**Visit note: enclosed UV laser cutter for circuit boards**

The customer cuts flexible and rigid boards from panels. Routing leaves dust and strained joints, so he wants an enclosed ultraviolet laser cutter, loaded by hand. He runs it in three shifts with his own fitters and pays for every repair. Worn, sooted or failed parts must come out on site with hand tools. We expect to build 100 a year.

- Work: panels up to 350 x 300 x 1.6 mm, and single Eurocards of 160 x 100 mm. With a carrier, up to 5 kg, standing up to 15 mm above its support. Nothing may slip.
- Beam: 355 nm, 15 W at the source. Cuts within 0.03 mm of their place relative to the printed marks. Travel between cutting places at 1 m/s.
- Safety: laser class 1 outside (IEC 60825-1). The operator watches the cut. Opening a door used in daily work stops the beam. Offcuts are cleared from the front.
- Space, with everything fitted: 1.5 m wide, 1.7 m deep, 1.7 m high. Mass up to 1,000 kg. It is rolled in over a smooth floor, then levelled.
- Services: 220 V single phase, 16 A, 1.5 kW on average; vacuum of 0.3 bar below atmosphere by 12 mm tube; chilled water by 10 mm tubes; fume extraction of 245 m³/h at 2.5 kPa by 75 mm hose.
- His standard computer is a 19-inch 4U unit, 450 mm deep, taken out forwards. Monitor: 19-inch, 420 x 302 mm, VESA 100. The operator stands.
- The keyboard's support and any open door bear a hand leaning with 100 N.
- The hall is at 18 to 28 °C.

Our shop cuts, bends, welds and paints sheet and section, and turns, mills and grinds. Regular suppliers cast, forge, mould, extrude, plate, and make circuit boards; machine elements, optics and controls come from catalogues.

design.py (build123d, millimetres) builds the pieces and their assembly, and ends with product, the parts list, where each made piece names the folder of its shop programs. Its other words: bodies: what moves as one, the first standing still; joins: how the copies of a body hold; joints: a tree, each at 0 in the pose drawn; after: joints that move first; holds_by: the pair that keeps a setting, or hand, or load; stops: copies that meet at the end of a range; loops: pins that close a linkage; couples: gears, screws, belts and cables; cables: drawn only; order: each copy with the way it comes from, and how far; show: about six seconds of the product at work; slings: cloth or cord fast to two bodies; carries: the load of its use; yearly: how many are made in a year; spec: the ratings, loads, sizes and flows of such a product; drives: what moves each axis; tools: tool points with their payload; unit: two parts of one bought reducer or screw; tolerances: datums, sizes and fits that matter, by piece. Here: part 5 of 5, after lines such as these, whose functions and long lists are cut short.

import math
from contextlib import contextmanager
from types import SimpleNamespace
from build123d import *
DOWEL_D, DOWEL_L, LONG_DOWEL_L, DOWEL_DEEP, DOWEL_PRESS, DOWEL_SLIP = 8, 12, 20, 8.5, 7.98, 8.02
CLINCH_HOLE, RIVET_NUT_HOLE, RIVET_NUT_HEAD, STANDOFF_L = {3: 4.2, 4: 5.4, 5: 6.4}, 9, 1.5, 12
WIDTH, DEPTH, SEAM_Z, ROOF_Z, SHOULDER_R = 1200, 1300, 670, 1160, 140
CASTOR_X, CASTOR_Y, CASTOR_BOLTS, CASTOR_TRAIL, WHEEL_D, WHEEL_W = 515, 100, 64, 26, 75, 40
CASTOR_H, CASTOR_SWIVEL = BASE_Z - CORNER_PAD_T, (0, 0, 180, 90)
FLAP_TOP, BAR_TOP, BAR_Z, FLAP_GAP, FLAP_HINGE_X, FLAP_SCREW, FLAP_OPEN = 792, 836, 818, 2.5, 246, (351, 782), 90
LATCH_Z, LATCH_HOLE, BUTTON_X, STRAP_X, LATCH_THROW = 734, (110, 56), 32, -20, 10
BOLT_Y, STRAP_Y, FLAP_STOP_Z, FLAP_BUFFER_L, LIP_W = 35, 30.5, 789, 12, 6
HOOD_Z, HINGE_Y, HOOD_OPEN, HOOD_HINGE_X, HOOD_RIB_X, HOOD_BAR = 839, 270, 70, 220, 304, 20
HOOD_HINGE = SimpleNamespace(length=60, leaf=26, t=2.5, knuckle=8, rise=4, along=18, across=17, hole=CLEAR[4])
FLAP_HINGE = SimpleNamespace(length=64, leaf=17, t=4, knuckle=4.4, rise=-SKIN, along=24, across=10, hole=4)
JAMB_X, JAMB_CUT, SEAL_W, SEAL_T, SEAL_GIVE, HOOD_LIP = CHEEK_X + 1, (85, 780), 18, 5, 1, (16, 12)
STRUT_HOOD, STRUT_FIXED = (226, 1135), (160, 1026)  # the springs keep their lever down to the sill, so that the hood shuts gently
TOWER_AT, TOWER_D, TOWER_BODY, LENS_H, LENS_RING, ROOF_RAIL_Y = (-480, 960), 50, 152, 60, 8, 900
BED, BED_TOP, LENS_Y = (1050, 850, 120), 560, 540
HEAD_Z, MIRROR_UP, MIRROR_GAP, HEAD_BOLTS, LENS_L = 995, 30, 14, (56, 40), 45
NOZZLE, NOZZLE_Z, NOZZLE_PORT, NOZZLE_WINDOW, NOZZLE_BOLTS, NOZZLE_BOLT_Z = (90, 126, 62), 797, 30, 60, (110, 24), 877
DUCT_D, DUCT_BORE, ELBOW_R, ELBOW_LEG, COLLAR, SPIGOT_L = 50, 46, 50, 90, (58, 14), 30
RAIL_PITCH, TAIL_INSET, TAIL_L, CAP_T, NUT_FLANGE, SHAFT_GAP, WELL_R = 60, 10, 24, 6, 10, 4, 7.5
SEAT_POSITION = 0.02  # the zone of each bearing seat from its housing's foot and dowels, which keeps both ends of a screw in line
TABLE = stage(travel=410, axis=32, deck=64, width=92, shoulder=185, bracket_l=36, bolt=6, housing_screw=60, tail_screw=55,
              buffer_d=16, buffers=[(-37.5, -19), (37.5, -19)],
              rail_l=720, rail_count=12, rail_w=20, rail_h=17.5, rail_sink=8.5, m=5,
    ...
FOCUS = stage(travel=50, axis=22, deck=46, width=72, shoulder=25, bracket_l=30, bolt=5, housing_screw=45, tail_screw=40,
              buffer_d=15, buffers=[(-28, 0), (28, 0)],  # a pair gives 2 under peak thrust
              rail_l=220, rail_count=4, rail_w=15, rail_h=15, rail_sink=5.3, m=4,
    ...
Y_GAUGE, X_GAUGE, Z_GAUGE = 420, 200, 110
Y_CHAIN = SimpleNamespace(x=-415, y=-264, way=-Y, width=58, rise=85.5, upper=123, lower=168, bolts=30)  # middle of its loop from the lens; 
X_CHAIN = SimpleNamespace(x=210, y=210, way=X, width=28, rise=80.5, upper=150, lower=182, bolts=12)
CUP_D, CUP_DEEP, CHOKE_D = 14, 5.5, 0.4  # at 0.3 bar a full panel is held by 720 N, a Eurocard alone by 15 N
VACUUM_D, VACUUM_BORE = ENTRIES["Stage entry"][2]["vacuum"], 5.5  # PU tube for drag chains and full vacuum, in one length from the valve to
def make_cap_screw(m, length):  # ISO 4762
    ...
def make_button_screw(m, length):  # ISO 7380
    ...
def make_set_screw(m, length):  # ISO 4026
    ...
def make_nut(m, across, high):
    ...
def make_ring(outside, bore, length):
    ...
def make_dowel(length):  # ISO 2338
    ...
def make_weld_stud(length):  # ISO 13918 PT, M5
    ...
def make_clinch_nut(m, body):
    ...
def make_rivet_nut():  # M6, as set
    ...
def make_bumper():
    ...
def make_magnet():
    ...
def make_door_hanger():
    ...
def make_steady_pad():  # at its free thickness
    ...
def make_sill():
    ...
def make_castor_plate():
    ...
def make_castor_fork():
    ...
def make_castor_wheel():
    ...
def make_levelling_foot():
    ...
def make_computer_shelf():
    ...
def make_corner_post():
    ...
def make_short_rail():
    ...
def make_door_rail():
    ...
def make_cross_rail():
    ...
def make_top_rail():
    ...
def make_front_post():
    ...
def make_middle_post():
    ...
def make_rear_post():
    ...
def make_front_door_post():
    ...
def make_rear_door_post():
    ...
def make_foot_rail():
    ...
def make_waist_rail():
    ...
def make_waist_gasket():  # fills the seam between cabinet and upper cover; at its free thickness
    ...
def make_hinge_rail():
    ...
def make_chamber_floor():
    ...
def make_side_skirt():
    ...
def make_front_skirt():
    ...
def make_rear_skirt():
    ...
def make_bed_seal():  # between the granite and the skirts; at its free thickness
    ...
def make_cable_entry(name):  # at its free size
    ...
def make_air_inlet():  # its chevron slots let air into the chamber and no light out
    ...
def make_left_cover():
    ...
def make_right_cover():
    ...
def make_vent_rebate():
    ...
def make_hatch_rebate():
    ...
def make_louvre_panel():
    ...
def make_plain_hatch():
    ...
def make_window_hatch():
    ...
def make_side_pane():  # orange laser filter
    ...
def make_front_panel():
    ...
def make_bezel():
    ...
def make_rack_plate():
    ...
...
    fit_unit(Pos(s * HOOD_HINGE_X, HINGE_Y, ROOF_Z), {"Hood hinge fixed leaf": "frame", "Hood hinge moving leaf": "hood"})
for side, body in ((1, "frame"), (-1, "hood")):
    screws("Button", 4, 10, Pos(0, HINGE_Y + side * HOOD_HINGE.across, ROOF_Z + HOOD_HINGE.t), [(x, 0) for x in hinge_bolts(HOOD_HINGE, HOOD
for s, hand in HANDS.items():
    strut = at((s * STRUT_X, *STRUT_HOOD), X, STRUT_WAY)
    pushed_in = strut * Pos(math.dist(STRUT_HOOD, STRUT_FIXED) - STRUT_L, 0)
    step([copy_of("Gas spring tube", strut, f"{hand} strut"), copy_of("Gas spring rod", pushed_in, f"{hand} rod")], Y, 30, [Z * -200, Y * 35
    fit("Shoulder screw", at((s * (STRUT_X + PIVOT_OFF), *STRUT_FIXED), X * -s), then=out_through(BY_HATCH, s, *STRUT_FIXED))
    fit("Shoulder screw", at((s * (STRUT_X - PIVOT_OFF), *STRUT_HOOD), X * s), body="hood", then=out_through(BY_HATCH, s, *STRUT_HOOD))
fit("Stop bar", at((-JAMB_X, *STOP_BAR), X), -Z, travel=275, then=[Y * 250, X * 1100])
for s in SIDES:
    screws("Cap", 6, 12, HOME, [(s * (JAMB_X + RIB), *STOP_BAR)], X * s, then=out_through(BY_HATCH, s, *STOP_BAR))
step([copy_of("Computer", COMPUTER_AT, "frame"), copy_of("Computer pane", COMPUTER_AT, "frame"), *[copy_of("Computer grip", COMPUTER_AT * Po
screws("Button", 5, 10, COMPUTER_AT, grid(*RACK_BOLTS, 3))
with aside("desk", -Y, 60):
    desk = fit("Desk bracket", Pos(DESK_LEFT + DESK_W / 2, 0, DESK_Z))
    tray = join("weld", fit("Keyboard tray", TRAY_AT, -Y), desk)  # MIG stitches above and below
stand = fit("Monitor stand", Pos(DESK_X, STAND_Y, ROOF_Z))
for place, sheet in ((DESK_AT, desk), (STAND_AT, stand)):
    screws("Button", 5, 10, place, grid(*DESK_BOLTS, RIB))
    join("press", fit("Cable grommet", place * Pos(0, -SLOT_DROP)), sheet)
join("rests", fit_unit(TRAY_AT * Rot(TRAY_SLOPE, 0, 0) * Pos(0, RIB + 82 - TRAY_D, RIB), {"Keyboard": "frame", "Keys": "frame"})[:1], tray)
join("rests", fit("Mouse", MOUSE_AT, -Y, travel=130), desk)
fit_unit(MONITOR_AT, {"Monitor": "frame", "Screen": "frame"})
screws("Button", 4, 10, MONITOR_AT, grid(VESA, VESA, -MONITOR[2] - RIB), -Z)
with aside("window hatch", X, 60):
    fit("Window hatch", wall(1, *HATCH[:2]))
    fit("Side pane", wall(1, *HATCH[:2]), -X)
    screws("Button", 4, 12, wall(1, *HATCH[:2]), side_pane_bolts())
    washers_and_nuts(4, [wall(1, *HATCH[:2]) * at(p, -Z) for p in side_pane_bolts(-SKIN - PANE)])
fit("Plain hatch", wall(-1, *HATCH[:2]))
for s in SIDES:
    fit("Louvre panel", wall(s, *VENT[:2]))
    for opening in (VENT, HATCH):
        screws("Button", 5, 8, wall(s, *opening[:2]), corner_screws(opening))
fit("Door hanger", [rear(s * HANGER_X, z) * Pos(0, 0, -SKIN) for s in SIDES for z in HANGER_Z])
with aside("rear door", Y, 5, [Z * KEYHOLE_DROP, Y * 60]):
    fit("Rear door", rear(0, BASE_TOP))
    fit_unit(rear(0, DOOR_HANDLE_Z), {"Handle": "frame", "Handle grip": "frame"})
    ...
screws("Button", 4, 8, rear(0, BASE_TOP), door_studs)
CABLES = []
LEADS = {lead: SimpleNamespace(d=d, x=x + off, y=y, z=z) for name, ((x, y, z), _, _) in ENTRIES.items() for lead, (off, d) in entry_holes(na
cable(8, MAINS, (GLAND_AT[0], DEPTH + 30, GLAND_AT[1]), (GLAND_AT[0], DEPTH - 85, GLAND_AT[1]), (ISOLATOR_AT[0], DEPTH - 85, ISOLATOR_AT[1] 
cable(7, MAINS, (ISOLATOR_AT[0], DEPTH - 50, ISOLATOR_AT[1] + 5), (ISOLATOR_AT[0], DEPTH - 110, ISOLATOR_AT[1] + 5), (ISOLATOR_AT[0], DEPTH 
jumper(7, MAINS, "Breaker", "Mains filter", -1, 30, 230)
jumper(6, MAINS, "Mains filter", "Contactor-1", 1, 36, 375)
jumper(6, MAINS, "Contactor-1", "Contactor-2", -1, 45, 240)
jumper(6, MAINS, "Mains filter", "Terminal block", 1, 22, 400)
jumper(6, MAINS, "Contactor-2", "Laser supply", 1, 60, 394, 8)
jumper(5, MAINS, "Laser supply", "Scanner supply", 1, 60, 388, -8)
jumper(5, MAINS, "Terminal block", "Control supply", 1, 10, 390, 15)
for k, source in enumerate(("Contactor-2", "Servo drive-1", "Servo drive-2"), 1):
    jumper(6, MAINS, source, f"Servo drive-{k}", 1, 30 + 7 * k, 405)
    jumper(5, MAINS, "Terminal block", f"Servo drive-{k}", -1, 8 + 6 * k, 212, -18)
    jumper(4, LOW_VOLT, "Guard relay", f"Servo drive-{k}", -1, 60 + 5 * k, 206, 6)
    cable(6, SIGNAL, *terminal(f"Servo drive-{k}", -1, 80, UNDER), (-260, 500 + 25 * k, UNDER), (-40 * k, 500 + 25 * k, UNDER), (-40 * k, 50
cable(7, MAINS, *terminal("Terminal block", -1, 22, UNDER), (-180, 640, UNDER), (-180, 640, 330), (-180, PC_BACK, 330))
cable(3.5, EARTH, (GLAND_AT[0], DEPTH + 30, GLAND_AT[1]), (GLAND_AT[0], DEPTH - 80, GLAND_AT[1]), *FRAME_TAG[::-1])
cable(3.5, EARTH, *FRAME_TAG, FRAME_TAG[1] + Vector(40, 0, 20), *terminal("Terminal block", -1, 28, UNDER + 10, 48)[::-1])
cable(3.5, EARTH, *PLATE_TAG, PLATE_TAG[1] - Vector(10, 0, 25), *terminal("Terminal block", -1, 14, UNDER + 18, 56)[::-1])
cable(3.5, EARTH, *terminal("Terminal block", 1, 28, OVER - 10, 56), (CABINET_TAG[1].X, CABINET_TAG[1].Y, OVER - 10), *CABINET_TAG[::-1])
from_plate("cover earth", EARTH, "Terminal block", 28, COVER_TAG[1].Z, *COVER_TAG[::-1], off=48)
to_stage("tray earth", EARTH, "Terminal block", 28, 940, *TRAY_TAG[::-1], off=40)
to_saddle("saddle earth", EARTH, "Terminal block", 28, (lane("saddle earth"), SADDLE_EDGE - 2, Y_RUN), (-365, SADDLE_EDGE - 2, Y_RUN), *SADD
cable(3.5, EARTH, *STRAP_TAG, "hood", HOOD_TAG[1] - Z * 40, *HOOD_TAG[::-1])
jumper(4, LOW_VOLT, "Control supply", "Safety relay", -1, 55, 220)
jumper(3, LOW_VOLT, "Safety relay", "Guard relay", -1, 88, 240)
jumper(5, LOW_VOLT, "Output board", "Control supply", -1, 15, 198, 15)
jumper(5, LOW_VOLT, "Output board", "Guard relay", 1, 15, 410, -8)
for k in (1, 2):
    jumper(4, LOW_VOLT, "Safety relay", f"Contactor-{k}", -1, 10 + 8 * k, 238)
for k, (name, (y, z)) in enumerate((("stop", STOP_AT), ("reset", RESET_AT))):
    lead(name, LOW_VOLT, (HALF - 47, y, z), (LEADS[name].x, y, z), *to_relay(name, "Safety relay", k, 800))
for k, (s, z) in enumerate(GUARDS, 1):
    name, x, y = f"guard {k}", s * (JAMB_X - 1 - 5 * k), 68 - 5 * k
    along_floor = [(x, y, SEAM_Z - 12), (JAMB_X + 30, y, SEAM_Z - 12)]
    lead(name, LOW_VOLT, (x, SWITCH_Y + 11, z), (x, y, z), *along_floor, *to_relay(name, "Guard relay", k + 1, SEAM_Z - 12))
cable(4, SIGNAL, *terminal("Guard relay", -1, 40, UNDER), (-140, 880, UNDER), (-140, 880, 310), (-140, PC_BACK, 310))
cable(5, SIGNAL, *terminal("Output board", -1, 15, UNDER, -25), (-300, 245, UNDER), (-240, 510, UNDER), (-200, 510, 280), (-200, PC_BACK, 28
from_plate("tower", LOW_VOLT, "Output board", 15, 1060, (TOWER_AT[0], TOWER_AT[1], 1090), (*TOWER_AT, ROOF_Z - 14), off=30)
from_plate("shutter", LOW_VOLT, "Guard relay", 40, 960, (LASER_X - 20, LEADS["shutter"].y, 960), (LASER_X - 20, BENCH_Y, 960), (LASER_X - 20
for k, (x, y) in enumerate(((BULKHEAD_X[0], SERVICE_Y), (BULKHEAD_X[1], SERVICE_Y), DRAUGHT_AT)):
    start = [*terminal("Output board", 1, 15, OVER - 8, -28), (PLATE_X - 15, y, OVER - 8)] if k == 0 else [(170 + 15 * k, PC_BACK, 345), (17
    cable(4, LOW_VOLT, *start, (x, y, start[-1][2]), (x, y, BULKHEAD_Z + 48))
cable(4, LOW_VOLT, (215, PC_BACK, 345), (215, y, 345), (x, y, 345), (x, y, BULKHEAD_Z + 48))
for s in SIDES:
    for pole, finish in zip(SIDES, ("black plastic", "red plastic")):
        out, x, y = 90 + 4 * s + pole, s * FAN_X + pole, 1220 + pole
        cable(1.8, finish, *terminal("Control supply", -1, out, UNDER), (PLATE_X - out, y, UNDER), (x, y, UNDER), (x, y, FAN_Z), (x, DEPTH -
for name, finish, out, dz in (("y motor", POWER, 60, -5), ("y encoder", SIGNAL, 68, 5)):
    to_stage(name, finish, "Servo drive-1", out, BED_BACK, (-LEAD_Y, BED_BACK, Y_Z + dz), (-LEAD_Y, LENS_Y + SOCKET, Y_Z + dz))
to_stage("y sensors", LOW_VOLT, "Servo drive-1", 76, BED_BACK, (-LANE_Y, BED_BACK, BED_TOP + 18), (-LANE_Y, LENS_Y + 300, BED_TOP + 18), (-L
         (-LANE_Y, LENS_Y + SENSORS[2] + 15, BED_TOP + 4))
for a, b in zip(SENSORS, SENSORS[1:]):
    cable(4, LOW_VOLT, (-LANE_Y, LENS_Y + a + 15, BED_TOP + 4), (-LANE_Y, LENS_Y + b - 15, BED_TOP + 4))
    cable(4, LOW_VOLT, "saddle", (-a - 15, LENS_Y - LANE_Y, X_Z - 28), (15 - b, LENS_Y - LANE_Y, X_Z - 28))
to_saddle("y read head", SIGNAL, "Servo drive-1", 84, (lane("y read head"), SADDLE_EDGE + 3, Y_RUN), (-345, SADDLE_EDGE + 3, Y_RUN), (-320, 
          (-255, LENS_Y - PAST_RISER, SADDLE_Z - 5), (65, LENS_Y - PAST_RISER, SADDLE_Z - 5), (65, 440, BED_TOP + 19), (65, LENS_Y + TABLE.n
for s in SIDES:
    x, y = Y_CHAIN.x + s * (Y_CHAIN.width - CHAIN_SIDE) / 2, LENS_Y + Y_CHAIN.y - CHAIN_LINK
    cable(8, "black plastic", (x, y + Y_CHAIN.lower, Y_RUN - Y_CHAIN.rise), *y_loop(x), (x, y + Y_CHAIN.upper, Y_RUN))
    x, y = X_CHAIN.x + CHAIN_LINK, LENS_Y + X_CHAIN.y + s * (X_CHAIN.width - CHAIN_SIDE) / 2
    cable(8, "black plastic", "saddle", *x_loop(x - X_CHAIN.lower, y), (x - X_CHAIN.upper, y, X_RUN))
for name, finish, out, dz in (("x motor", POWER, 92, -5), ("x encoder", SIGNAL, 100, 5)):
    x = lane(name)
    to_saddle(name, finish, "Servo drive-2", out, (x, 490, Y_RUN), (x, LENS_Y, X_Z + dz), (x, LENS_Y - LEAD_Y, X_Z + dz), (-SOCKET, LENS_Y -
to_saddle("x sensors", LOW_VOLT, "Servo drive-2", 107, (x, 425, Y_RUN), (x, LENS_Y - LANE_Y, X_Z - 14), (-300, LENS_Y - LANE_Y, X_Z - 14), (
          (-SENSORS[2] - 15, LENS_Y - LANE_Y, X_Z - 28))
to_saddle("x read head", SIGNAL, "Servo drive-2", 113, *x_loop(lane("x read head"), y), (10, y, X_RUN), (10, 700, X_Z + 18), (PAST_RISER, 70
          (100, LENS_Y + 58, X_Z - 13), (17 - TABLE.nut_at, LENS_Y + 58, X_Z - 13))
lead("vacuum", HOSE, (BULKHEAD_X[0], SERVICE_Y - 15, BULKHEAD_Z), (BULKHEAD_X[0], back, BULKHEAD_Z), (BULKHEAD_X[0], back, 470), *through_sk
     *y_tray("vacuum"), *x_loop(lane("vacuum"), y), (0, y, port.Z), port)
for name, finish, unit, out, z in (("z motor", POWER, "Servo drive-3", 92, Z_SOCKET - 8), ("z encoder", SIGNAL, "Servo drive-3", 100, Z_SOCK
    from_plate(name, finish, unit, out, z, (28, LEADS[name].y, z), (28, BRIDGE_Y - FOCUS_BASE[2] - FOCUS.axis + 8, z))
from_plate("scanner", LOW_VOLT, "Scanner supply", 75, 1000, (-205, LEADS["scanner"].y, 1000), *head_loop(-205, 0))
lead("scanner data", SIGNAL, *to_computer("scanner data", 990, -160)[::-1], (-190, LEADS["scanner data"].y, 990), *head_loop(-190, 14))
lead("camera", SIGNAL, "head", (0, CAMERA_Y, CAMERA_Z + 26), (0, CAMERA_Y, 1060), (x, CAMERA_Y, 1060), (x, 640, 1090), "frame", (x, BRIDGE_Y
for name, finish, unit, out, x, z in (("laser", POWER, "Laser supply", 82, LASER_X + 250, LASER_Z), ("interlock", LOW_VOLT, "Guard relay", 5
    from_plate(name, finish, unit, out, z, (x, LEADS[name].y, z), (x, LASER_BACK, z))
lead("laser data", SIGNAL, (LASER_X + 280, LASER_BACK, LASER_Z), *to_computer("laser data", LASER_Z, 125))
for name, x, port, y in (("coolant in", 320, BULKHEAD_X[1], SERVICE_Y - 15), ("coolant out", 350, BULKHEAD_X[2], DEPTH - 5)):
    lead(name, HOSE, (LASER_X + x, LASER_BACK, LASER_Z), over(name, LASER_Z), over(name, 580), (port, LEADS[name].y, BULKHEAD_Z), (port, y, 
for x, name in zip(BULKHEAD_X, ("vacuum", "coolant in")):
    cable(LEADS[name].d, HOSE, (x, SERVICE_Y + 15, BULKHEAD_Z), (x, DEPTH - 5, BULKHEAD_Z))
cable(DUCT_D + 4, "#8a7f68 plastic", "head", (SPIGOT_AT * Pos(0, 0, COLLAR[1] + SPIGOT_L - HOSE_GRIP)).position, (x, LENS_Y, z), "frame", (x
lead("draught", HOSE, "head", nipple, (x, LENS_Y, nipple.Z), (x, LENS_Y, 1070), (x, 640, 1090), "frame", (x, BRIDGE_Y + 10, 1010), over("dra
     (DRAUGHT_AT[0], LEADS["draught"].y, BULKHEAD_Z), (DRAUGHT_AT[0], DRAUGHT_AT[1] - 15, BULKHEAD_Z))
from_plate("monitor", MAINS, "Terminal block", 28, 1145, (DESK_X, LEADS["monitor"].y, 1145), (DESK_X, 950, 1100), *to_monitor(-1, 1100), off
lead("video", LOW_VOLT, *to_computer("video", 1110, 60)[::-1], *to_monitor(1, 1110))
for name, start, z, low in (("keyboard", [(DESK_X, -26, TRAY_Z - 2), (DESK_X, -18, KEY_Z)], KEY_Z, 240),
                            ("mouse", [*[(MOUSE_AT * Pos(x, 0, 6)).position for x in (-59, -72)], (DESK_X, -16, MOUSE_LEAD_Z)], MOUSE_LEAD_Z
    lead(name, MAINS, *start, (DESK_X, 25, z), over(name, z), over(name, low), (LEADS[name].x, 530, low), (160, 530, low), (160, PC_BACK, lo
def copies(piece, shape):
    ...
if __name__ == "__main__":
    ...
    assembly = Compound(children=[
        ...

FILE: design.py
        *copies("Sill", make_sill()),  # Sill
        *copies("Rivet nut", make_rivet_nut()),  # Rivet nut
        *copies("Castor plate", make_castor_plate()),  # Castor plate
        *copies("Castor fork", make_castor_fork()),  # Castor fork
        *copies("Castor wheel", make_castor_wheel()),  # Castor wheel
        *copies("Nut M16", make_nut(16, 24, 14.8)),  # Nut M16
        *copies("Levelling foot", make_levelling_foot()),  # Levelling foot
        *copies("Lock washer", make_ring(10, 5.3, 0.6)),  # Lock washer
        *copies("Earth tag", make_earth_tag()),  # Earth tag
        *copies("Nut M5", make_nut(5, 8, 4.7)),  # Nut M5
        *copies("Computer shelf", make_computer_shelf()),  # Computer shelf
        *copies("Vacuum valve", make_service_unit(26, VACUUM_D)),  # Vacuum valve
        *copies("Flow switch", make_service_unit(22, 10)),  # Flow switch
        *copies("Draught switch", make_service_unit(40, 6)),  # Draught switch
        *copies("Steady pad", make_steady_pad()),  # Steady pad
        *copies("Granite bed", make_granite_bed()),  # Granite bed
        *copies("Bed seal", make_bed_seal()),  # Bed seal
        *copies("Dowel", make_dowel(DOWEL_L)),  # Dowel
        *copies("Table rail", make_rail(TABLE)),  # Table rail
        *copies("Table block", make_block(TABLE)),  # Table block
        *copies("Scale", make_scale()),  # Scale
        *copies("Limit sensor", make_limit_sensor()),  # Limit sensor
        *copies("Table drive housing", make_table_drive_housing()),  # Table drive housing
        *copies("Table thrust inner ring", make_inner_ring(TABLE.journal, TABLE.bearing_od, TABLE.bearing_w)),  # Table thrust inner ring
        *copies("Table thrust outer ring", make_outer_ring(TABLE.journal, TABLE.bearing_od, TABLE.bearing_w)),  # Table thrust outer ring
        *copies("Table bearing cap", make_table_bearing_cap()),  # Table bearing cap
        *copies("Table buffer", make_buffer(TABLE)),  # Table buffer
        *copies("Table ball screw", make_ball_screw(TABLE)),  # Table ball screw
        *copies("Table ball nut", make_ball_nut(TABLE)),  # Table ball nut
        *copies("Table nut bracket", make_table_nut_bracket()),  # Table nut bracket
        *copies("Read head", make_read_head()),  # Read head
        *copies("Flag", make_flag()),  # Flag
        *copies("Table bearing spacer", make_table_bearing_spacer()),  # Table bearing spacer
        *copies("Table lock nut", make_lock_nut(TABLE)),  # Table lock nut
        *copies("Table coupling", make_coupling(TABLE)),  # Table coupling
        *copies("Table servo", make_servo(TABLE)),  # Table servo
        *copies("Table servo rotor", make_servo_rotor(TABLE)),  # Table servo rotor
        *copies("Table tail inner ring", make_inner_ring(TABLE.tail, TABLE.tail_od, TABLE.tail_w)),  # Table tail inner ring
        *copies("Table tail outer ring", make_outer_ring(TABLE.tail, TABLE.tail_od, TABLE.tail_w)),  # Table tail outer ring
        *copies("Table circlip", make_circlip(TABLE)),  # Table circlip
        *copies("Table tail housing", make_table_tail_housing()),  # Table tail housing
        *copies("Y end plate", make_y_end_plate()),  # Y end plate
        *copies("Riser", make_riser()),  # Riser
        *copies("Y tray", make_y_tray()),  # Y tray
        *copies("Y chain end", make_chain_end(Y_CHAIN)),  # Y chain end
        *copies("Saddle", make_saddle()),  # Saddle
        *copies("Y bellows", make_bellows(Y_GAUGE)),  # Y bellows
        *copies("Y chain bracket", make_y_chain_bracket()),  # Y chain bracket
        *copies("X end plate", make_x_end_plate()),  # X end plate
        *copies("X tray", make_x_tray()),  # X tray
        *copies("X chain end", make_chain_end(X_CHAIN)),  # X chain end
        *copies("Carriage", make_carriage()),  # Carriage
        *copies("X bellows", make_bellows(X_GAUGE)),  # X bellows
        *copies("Shim", make_shim()),  # Shim
        *copies("X chain bracket", make_x_chain_bracket()),  # X chain bracket
        *copies("Plenum", make_plenum()),  # Plenum
        *copies("Vacuum fitting", make_vacuum_fitting()),  # Vacuum fitting
        *copies("Platen seal", make_platen_seal()),  # Platen seal
        *copies("Platen", make_platen()),  # Platen
        *copies("Granite column", make_granite_column()),  # Granite column
        *copies("Granite beam", make_granite_beam()),  # Granite beam
        *copies("Bench", make_bench()),  # Bench
        *copies("Mirror post", make_mirror_post()),  # Mirror post
        *copies("Mirror mount", make_mirror_mount()),  # Mirror mount
        *copies("Turning mirror", make_turning_mirror()),  # Turning mirror
        *copies("Inner tube", make_inner_tube()),  # Inner tube
        *copies("Expander holder", make_expander_holder()),  # Expander holder
        *copies("Expander", make_expander()),  # Expander
        *copies("Laser", make_laser()),  # Laser
        *copies("Shutter", make_shutter()),  # Shutter
        *copies("Focus base", make_focus_base()),  # Focus base
        *copies("Focus rail", make_rail(FOCUS)),  # Focus rail
        *copies("Focus block", make_block(FOCUS)),  # Focus block
        *copies("Focus drive housing", make_focus_drive_housing()),  # Focus drive housing
        *copies("Focus thrust inner ring", make_inner_ring(FOCUS.journal, FOCUS.bearing_od, FOCUS.bearing_w)),  # Focus thrust inner ring
        *copies("Focus thrust outer ring", make_outer_ring(FOCUS.journal, FOCUS.bearing_od, FOCUS.bearing_w)),  # Focus thrust outer ring
        *copies("Focus bearing cap", make_focus_bearing_cap()),  # Focus bearing cap
        *copies("Focus buffer", make_buffer(FOCUS)),  # Focus buffer
        *copies("Focus ball screw", make_ball_screw(FOCUS)),  # Focus ball screw
        *copies("Focus ball nut", make_ball_nut(FOCUS)),  # Focus ball nut
        *copies("Focus nut bracket", make_focus_nut_bracket()),  # Focus nut bracket
        *copies("Focus bearing spacer", make_focus_bearing_spacer()),  # Focus bearing spacer
        *copies("Focus lock nut", make_lock_nut(FOCUS)),  # Focus lock nut
        *copies("Focus coupling", make_coupling(FOCUS)),  # Focus coupling
        *copies("Focus servo", make_servo(FOCUS)),  # Focus servo
        *copies("Focus servo rotor", make_servo_rotor(FOCUS)),  # Focus servo rotor
        *copies("Focus tail inner ring", make_inner_ring(FOCUS.tail, FOCUS.tail_od, FOCUS.tail_w)),  # Focus tail inner ring
        *copies("Focus tail outer ring", make_outer_ring(FOCUS.tail, FOCUS.tail_od, FOCUS.tail_w)),  # Focus tail outer ring
        *copies("Focus circlip", make_circlip(FOCUS)),  # Focus circlip
        *copies("Focus tail housing", make_focus_tail_housing()),  # Focus tail housing
        *copies("Focus plate", make_focus_plate()),  # Focus plate
        *copies("Long tube", make_long_tube()),  # Long tube
        *copies("Mirror arm", make_mirror_arm()),  # Mirror arm
        *copies("Long dowel", make_dowel(LONG_DOWEL_L)),  # Long dowel
        *copies("Head arm", make_head_arm()),  # Head arm
        *copies("Outer tube", make_outer_tube()),  # Outer tube
        *copies("Scan head", make_scan_head()),  # Scan head
        *copies("Galvo motor", make_galvo()),  # Galvo motor
        *copies("Galvo mirror", make_galvo_mirror()),  # Galvo mirror
        *copies("Galvo driver", make_galvo_driver()),  # Galvo driver
        *copies("Lens", make_lens()),  # Lens
        *copies("Lens glass", make_lens_glass()),  # Lens glass
        *copies("Nozzle", make_nozzle()),  # Nozzle
        *copies("Nozzle plate", make_nozzle_plate()),  # Nozzle plate
        *copies("Elbow", make_elbow()),  # Elbow
        *copies("Hose spigot", make_hose_spigot()),  # Hose spigot
        *copies("Camera arm", make_camera_arm()),  # Camera arm
        *copies("Camera plate", make_camera_plate()),  # Camera plate
        *copies("Camera", make_camera()),  # Camera
        *copies("Electric plate", make_electric_plate()),  # Electric plate
        *copies("Standoff", make_ring(CLINCH_HOLE[3], 3, STANDOFF_L)),  # Standoff
        *copies("Din rail", make_din_rail()),  # Din rail
        *copies("Terminal block", make_din_unit("Terminal block")),  # Terminal block
        *copies("Scanner supply", make_din_unit("Scanner supply")),  # Scanner supply
        *copies("Control supply", make_din_unit("Control supply")),  # Control supply
        *copies("Laser supply", make_din_unit("Laser supply")),  # Laser supply
        *copies("Guard relay", make_din_unit("Guard relay")),  # Guard relay
        *copies("Safety relay", make_din_unit("Safety relay")),  # Safety relay
        *copies("Contactor", make_din_unit("Contactor")),  # Contactor
        *copies("Breaker", make_din_unit("Breaker")),  # Breaker
        *copies("Servo drive", make_servo_drive()),  # Servo drive
        *copies("Mains filter", make_mains_filter()),  # Mains filter
        *copies("Output board", make_output_board()),  # Output board
        *copies("Chamber floor", make_chamber_floor()),  # Chamber floor
        *copies("Corner post", make_corner_post()),  # Corner post
        *copies("Front door post", make_front_door_post()),  # Front door post
        *copies("Rear door post", make_rear_door_post()),  # Rear door post
        *copies("Foot rail", make_foot_rail()),  # Foot rail
        *copies("Waist rail", make_waist_rail()),  # Waist rail
        *copies("Short rail", make_short_rail()),  # Short rail
        *copies("Door rail", make_door_rail()),  # Door rail
        *copies("Flap sill", make_flap_sill()),  # Flap sill
        *copies("Side skirt", make_side_skirt()),  # Side skirt
        *copies("Front skirt", make_front_skirt()),  # Front skirt
        *copies("Rear skirt", make_rear_skirt()),  # Rear skirt
        *copies("Left cover", make_left_cover()),  # Left cover
        *copies("Vent rebate", make_vent_rebate()),  # Vent rebate
        *copies("Clinch nut M5", make_clinch_nut(5, 8.7)),  # Clinch nut M5
        *copies("Right cover", make_right_cover()),  # Right cover
        *copies("Waist gasket", make_waist_gasket()),  # Waist gasket
        *copies("Flap seal", make_gap_seal(2 * (JAMB_X - LIP_W))),  # Flap seal
        *copies("Stage entry", make_cable_entry("Stage entry")),  # Stage entry
        *copies("Power entry", make_cable_entry("Power entry")),  # Power entry
        *copies("Signal entry", make_cable_entry("Signal entry")),  # Signal entry
        *copies("Front entry", make_cable_entry("Front entry")),  # Front entry
        *copies("Air inlet", make_air_inlet()),  # Air inlet
        *copies("Front panel", make_front_panel()),  # Front panel
        *copies("Weld stud M5x16", make_weld_stud(16)),  # Weld stud M5x16
        *copies("Weld stud M5x30", make_weld_stud(30)),  # Weld stud M5x30
        *copies("Bezel", make_bezel()),  # Bezel
        *copies("Rack plate", make_rack_plate()),  # Rack plate
        *copies("Washer M5", make_ring(10, 5.3, 1)),  # Washer M5
        *copies("Flap hinge fixed leaf", make_hinge_leaf(FLAP_HINGE, 1)),  # Flap hinge fixed leaf
        *copies("Flap hinge moving leaf", make_hinge_leaf(FLAP_HINGE, -1)),  # Flap hinge moving leaf
        *copies("Isolator", make_isolator()),  # Isolator
        *copies("Button nut", make_nut(22, 27, 6)),  # Button nut
        *copies("Cable gland", make_gland(9)),  # Cable gland
        *copies("Gland nut", make_nut(20, 24, 5)),  # Gland nut
        *copies("Bulkhead union", make_gland(10)),  # Bulkhead union
        *copies("Vacuum union", make_vacuum_union()),  # Vacuum union
        *copies("Exhaust spigot", make_exhaust_spigot()),  # Exhaust spigot
        *copies("Hose nipple", make_hose_nipple()),  # Hose nipple
        *copies("Front post", make_front_post()),  # Front post
        *copies("Rear post", make_rear_post()),  # Rear post
        *copies("Middle post", make_middle_post()),  # Middle post
        *copies("Top rail", make_top_rail()),  # Top rail
        *copies("Cross rail", make_cross_rail()),  # Cross rail
        *copies("Tower plate", make_tower_plate()),  # Tower plate
        *copies("Jamb", make_jamb()),  # Jamb
        *copies("Hinge rail", make_hinge_rail()),  # Hinge rail
        *copies("Hinge ledge", make_hinge_ledge()),  # Hinge ledge
        *copies("Side baffle", make_side_baffle()),  # Side baffle
        *copies("Roof baffle", make_roof_baffle()),  # Roof baffle
        *copies("Seal ledge", make_seal_ledge()),  # Seal ledge
        *copies("Flap stop", make_flap_stop()),  # Flap stop
        *copies("Flap lip", make_flap_lip()),  # Flap lip
        *copies("Hood lip", make_hood_lip()),  # Hood lip
        *copies("Left side", make_left_side()),  # Left side
        *copies("Hatch rebate", make_hatch_rebate()),  # Hatch rebate
        *copies("Right side", make_right_side()),  # Right side
        *copies("Front shell", make_front_shell()),  # Front shell
        *copies("Backing plate", make_backing_plate()),  # Backing plate
        *copies("Roof", make_roof()),  # Roof
        *copies("Back", make_back()),  # Back
        *copies("Hood seal", make_hood_seal()),  # Hood seal
        *copies("Hinge seal", make_gap_seal(2 * JAMB_X)),  # Hinge seal
        *copies("Sill seal", make_sill_seal()),  # Sill seal
        *copies("Bumper", make_bumper()),  # Bumper
        *copies("Magnet", make_magnet()),  # Magnet
        *copies("Guard switch", make_guard_switch()),  # Guard switch
        *copies("Strut post", make_strut_post()),  # Strut post
        *copies("Stop button", make_stop_button()),  # Stop button
        *copies("Stop head", make_stop_head()),  # Stop head
        *copies("Reset button", make_reset_button()),  # Reset button
        *copies("Tower", make_tower()),  # Tower
        *copies("Green lamp", make_ring(TOWER_D, 20, LENS_H)),  # Green lamp
        *copies("Amber lamp", make_ring(TOWER_D, 20, LENS_H)),  # Amber lamp
        *copies("Red lamp", make_ring(TOWER_D, 20, LENS_H)),  # Red lamp
        *copies("Flap", make_flap()),  # Flap
        *copies("Flap cheek", make_flap_cheek()),  # Flap cheek
        *copies("Flap rib", make_flap_rib()),  # Flap rib
        *copies("Latch body", make_latch_body()),  # Latch body
        *copies("Latch button", make_latch_button()),  # Latch button
        *copies("Latch strap", make_latch_strap()),  # Latch strap
        *copies("Flap buffer", make_flap_buffer()),  # Flap buffer
        *copies("Flap actuator", make_guard_switch()),  # Flap actuator
        *copies("Latch bolt", make_latch_bolt()),  # Latch bolt
        *copies("Work panel", make_work_panel()),  # Work panel
        *copies("Hood skin", make_hood_skin()),  # Hood skin
        *copies("Hood rib", make_hood_rib()),  # Hood rib
        *copies("Hood bar", make_hood_bar()),  # Hood bar
        *copies("Hinge bar", make_hinge_bar()),  # Hinge bar
        *copies("Window", make_window()),  # Window
        *copies("Window clamp", make_window_clamp()),  # Window clamp
        *copies("Window pad", make_window_pad()),  # Window pad
        *copies("Handle", make_handle()),  # Handle
        *copies("Handle grip", make_handle_grip()),  # Handle grip
        *copies("Hood actuator", make_guard_switch()),  # Hood actuator
        *copies("Hood hinge fixed leaf", make_hinge_leaf(HOOD_HINGE, 1)),  # Hood hinge fixed leaf
        *copies("Hood hinge moving leaf", make_hinge_leaf(HOOD_HINGE, -1)),  # Hood hinge moving leaf
        *copies("Gas spring tube", make_strut_tube()),  # Gas spring tube
        *copies("Gas spring rod", make_strut_rod()),  # Gas spring rod
        *copies("Shoulder screw", make_shoulder_screw()),  # Shoulder screw
        *copies("Stop bar", make_stop_bar()),  # Stop bar
        *copies("Computer", make_computer()),  # Computer
        *copies("Computer pane", make_computer_pane()),  # Computer pane
        *copies("Computer grip", make_computer_grip()),  # Computer grip
        *copies("Desk bracket", make_desk_bracket()),  # Desk bracket
        *copies("Keyboard tray", make_keyboard_tray()),  # Keyboard tray
        *copies("Monitor stand", make_monitor_stand()),  # Monitor stand
        *copies("Cable grommet", make_cable_grommet()),  # Cable grommet
        *copies("Keyboard", make_keyboard()),  # Keyboard
        *copies("Keys", make_keys()),  # Keys
        *copies("Mouse", make_mouse()),  # Mouse
        *copies("Monitor", make_monitor()),  # Monitor
        *copies("Screen", make_screen()),  # Screen
        *copies("Window hatch", make_window_hatch()),  # Window hatch
        *copies("Side pane", make_side_pane()),  # Side pane
        *copies("Washer M4", make_ring(9, 4.3, 0.8)),  # Washer M4
        *copies("Nut M4", make_nut(4, 7, 3.2)),  # Nut M4
        *copies("Plain hatch", make_plain_hatch()),  # Plain hatch
        *copies("Louvre panel", make_louvre_panel()),  # Louvre panel
        *copies("Door hanger", make_door_hanger()),  # Door hanger
        *copies("Rear door", make_rear_door()),  # Rear door
        *copies("Fan", make_fan()),  # Fan
        *copies("Button screw M4x6", make_button_screw(4, 6)),  # Button screw M4x6
        *copies("Button screw M4x8", make_button_screw(4, 8)),  # Button screw M4x8
        *copies("Button screw M4x10", make_button_screw(4, 10)),  # Button screw M4x10
        *copies("Button screw M4x12", make_button_screw(4, 12)),  # Button screw M4x12
        *copies("Button screw M4x30", make_button_screw(4, 30)),  # Button screw M4x30
        *copies("Button screw M5x8", make_button_screw(5, 8)),  # Button screw M5x8
        *copies("Button screw M5x10", make_button_screw(5, 10)),  # Button screw M5x10
        *copies("Cap screw M3x8", make_cap_screw(3, 8)),  # Cap screw M3x8
        *copies("Cap screw M3x10", make_cap_screw(3, 10)),  # Cap screw M3x10
        *copies("Cap screw M3x12", make_cap_screw(3, 12)),  # Cap screw M3x12
        *copies("Cap screw M3x16", make_cap_screw(3, 16)),  # Cap screw M3x16
        *copies("Cap screw M3x30", make_cap_screw(3, 30)),  # Cap screw M3x30
        *copies("Cap screw M4x10", make_cap_screw(4, 10)),  # Cap screw M4x10
        *copies("Cap screw M4x12", make_cap_screw(4, 12)),  # Cap screw M4x12
        *copies("Cap screw M4x16", make_cap_screw(4, 16)),  # Cap screw M4x16
        *copies("Cap screw M4x20", make_cap_screw(4, 20)),  # Cap screw M4x20
        *copies("Cap screw M4x25", make_cap_screw(4, 25)),  # Cap screw M4x25
        *copies("Cap screw M4x50", make_cap_screw(4, 50)),  # Cap screw M4x50
        *copies("Cap screw M4x55", make_cap_screw(4, 55)),  # Cap screw M4x55
        *copies("Cap screw M5x10", make_cap_screw(5, 10)),  # Cap screw M5x10
        *copies("Cap screw M5x16", make_cap_screw(5, 16)),  # Cap screw M5x16
        *copies("Cap screw M5x20", make_cap_screw(5, 20)),  # Cap screw M5x20
        *copies("Cap screw M5x25", make_cap_screw(5, 25)),  # Cap screw M5x25
        *copies("Cap screw M5x30", make_cap_screw(5, 30)),  # Cap screw M5x30
        *copies("Cap screw M5x40", make_cap_screw(5, 40)),  # Cap screw M5x40
        *copies("Cap screw M5x45", make_cap_screw(5, 45)),  # Cap screw M5x45
        *copies("Cap screw M5x50", make_cap_screw(5, 50)),  # Cap screw M5x50
        *copies("Cap screw M6x12", make_cap_screw(6, 12)),  # Cap screw M6x12
        *copies("Cap screw M6x16", make_cap_screw(6, 16)),  # Cap screw M6x16
        *copies("Cap screw M6x20", make_cap_screw(6, 20)),  # Cap screw M6x20
        *copies("Cap screw M6x25", make_cap_screw(6, 25)),  # Cap screw M6x25
        *copies("Cap screw M6x30", make_cap_screw(6, 30)),  # Cap screw M6x30
        *copies("Cap screw M6x55", make_cap_screw(6, 55)),  # Cap screw M6x55
        *copies("Cap screw M6x60", make_cap_screw(6, 60)),  # Cap screw M6x60
        *copies("Cap screw M8x12", make_cap_screw(8, 12)),  # Cap screw M8x12
        *copies("Cap screw M12x100", make_cap_screw(12, 100)),  # Cap screw M12x100
        *copies("Cap screw M12x180", make_cap_screw(12, 180)),  # Cap screw M12x180
        *copies("Set screw M4x8", make_set_screw(4, 8)),  # Set screw M4x8
    ])

AXES = (y_axis, x_axis, z_axis)
EFFICIENCY = 0.9


def thrust(torque, s):
    """Newtons on the nut from newton metres on the screw."""
    return round(2000 * math.pi * EFFICIENCY * torque / s.lead)


def seat_tolerances(s, x, dowels):
    """A housing's bearing seat at x, held to the foot under it and to the dowel holes."""
    return {"general": "ISO 2768-mK", "datums": [[x, 0, 0], *[[*hole[:2], DOWEL_DEEP / 2] for hole in dowels]],
            "features": [{"at": [x, 0, s.axis], "size": "H7", "position": SEAT_POSITION, "ra": 0.8}]}


product = {
    "name": "Enclosed UV laser cutter for circuit boards",
    "yearly": 100,

    "pieces": PIECES,
    "bodies": BODIES,
    "joins": JOINS,
    "joints": [
        *[{"name": a.name, "type": "slide", "on": a.fixed, "moves": a.moving, "at": a.at, "axis": a.run, "range": [-a.s.travel / 2, a.s.travel / 2]} for a in AXES],
        *[{"name": a.spindle, "type": "hinge", "on": a.fixed, "moves": a.spindle, "at": a.at, "axis": a.run} for a in AXES],
        *[{"name": body, "type": "hinge", "on": "head", "moves": body, "at": list(place.position), "axis": list(up(place)), "range": [-10, 10]}
          for body, place in GALVOS.items()],  # 4.5 degrees each way write the field of 50 x 50
        {"name": "hood", "type": "hinge", "on": "frame", "moves": "hood", "at": [0, HINGE_Y, ROOF_Z + HOOD_HINGE.rise], "axis": [-1, 0, 0], "range": [0, HOOD_OPEN],
         "holds_by": ["Gas spring tube-1", "Gas spring rod-1"]},  # by gas pressure: against 12 N m of weight the two springs give 15.5 open, 12 at 12 degrees and 8.7 shut
        *[{"name": f"{hand} strut", "type": "hinge", "on": "hood", "moves": f"{hand} strut", "at": [s * STRUT_X, *STRUT_HOOD], "axis": [1, 0, 0]} for s, hand in HANDS.items()],
        *[{"name": f"{hand} rod", "type": "slide", "on": f"{hand} strut", "moves": f"{hand} rod", "at": [s * STRUT_X, *STRUT_FIXED], "axis": list(STRUT_WAY)} for s, hand in HANDS.items()],
        {"name": "flap", "type": "hinge", "on": "frame", "moves": "flap", "at": [0, 0, SEAM_Z], "axis": [1, 0, 0], "range": [0, FLAP_OPEN], "after": {"latch": LATCH_THROW},
         "holds_by": "hand"},
        {"name": "latch", "type": "slide", "on": "flap", "moves": "latch", "at": [BUTTON_X, 0, LATCH_Z], "axis": [0, 0, -1], "range": [0, LATCH_THROW],
         "holds_by": ["Latch body-1", "Latch button-1"]},  # by the spring inside the latch
        *[{"name": f"castor {k}", "type": "hinge", "on": "frame", "moves": f"castor {k}", "at": list(place.position), "axis": [0, 0, 1]} for k, place in CASTORS.items()],
        *[{"name": f"wheel {k}", "type": "hinge", "on": f"castor {k}", "moves": f"wheel {k}", "at": list((place * Pos(-CASTOR_TRAIL, 0, WHEEL_D / 2 - CASTOR_H)).position),
           "axis": list(place.y_axis.direction)} for k, place in CASTORS.items()],
    ],
    "loops": [{"between": [f"{hand} rod", "frame"], "at": [s * STRUT_X, *STRUT_FIXED], "axis": [1, 0, 0]} for s, hand in HANDS.items()],
    "stops": [*[{"joint": a.name, "at": end * a.s.travel / 2, "between": [a.bracket, buffer]} for a in AXES for end, buffer in zip((1, -1), a.buffers)],
              {"joint": "hood", "at": 0, "between": ["Hood bar-1", "Bumper-1"]}, {"joint": "hood", "at": HOOD_OPEN, "between": ["Hood rib-1", "Stop bar-1"]},
              {"joint": "flap", "at": 0, "between": ["Flap buffer-1", "Flap stop-1"]}, {"joint": "flap", "at": FLAP_OPEN, "between": ["Flap cheek-1", "Flap stop-1"]}],
    "couples": [{"follows": a.spindle, "drive": a.name, "ratio": -360 / a.s.lead, "between": [a.screw, a.nut], "unit": True} for a in AXES],
    "drives": [*[{"joint": a.name, "by": a.motor, "rated": thrust(1.27, TABLE), "peak": thrust(3.8, TABLE), "speed": 1000} for a in (y_axis, x_axis)],
               {"joint": "z", "by": z_axis.motor, "rated": thrust(0.32, FOCUS), "peak": thrust(0.95, FOCUS), "speed": 250, "brake": True},
               *[{"joint": f"mirror {k}", "by": [f"Galvo motor-{k}", f"Galvo mirror-{k}"], "rated": 0.02, "peak": 0.08, "speed": 1500} for k in (1, 2)]],
    "tools": [{"on": "Platen-1", "at": [0, WORK_Y, TABLE_Z], "payload_kg": 5}, {"on": "Lens-1", "at": [0, LENS_Y, HEAD_Z - LENS_L], "payload_kg": 0}],
    "tolerances": {"Table drive housing": seat_tolerances(TABLE, TABLE.bearing_w, housing_dowels(TABLE)),
                   "Focus drive housing": seat_tolerances(FOCUS, FOCUS.bearing_w, housing_dowels(FOCUS)),
                   "Table tail housing": seat_tolerances(TABLE, -TAIL_INSET, tail_dowels(TABLE)),
                   "Focus tail housing": seat_tolerances(FOCUS, -TAIL_INSET, tail_dowels(FOCUS))},
    "slings": SLINGS,  # the four bellows
    # 220 V 7 A (16 A breaker): gland, isolator, breaker, filter. Unswitched: the control supply, the drives' logic, computer, monitor.
    #   Through both contactors in series: the power stages of the three servo drives (2.8 A, 8.4 A peak each), laser supply, scanner supply.
    # 36 V 13 A, laser supply: laser head; its control lead goes to the computer's scanner card, its interlock to the guard relay.
    # +-15 V 3 A, scanner supply: both galvo drivers in the scan head; their commands come from the scanner card.
    # 24 V 5 A, control supply: both relays, contactor coils, fans, output board.
    # Drive 1, Y and drive 2, X: motor lead (1 mm2), encoder, read head, limit and home sensors. Drive 3, Z: motor lead, absolute encoder.
    # Output board, from the motion card: three tower lamps, vacuum valve and, through the guard relay, Z brake and shutter, 0.5 A each.
    # Guard relay: two hood switches and the flap switch. At once it drops the shutter, the laser's interlock and the motion card's enable,
    #   which brakes the axes; 0.1 s later the Z brake and the drives' safe torque off. The mains stay on.
    # Safety relay: stop button and reset. At once it drops the guard relay, and 0.1 s later both contactors.
    # The drives' commands and the vacuum, flow and draught switches: motion card. Camera: power and data by one lead from its card.
    # Chiller, vacuum pump and fume extractor stand outside, at the unions and the spigot.
    "cables": CABLES,
    "order": ORDER,
    "show": [{"move": {"hood": HOOD_OPEN, "y": -200, "z": 20}, "seconds": 1.2},
             {"move": {"y": -182.5, "x": -167.5}, "seconds": 0.9}, {"move": {"y": 102.5, "x": 167.5}, "seconds": 0.9},
             {"move": {"y": 0, "x": -150, "z": -8}, "seconds": 0.7},
             {"move": {"hood": 0, "z": 0}, "seconds": 1},
             *[{"move": {"mirror 1": 4.5 * a, "mirror 2": 4.5 * b}, "seconds": 0.2} for a, b in ((1, 1), (-1, 1), (-1, -1), (1, -1), (1, 1))],
             {"move": {"x": 0, "mirror 1": 0, "mirror 2": 0}, "seconds": 0.5}],
    "carries": [{"on": ["Platen-1"], "newtons": 50}],
    "spec": {"grams": 795000,
             "volts": 220, "watts": 1500, "mates": [["Monitor stand-1", "VESA 100"]],
             "flows": [{"of": "air", "bar": 0.3, "in": [0, WORK_Y + channel_rows()[-1], TABLE_Z - 3], "out": list((FITTING_AT * Pos(0, 0, 15)).position), "bore": CHOKE_D},
                       {"of": "air", "bar": 0.025, "in": [0, LENS_Y, NOZZLE_Z + NOZZLE_PORT], "out": list((SPIGOT_AT * Pos(0, 0, SPIGOT_L)).position), "bore": 42}]},
}
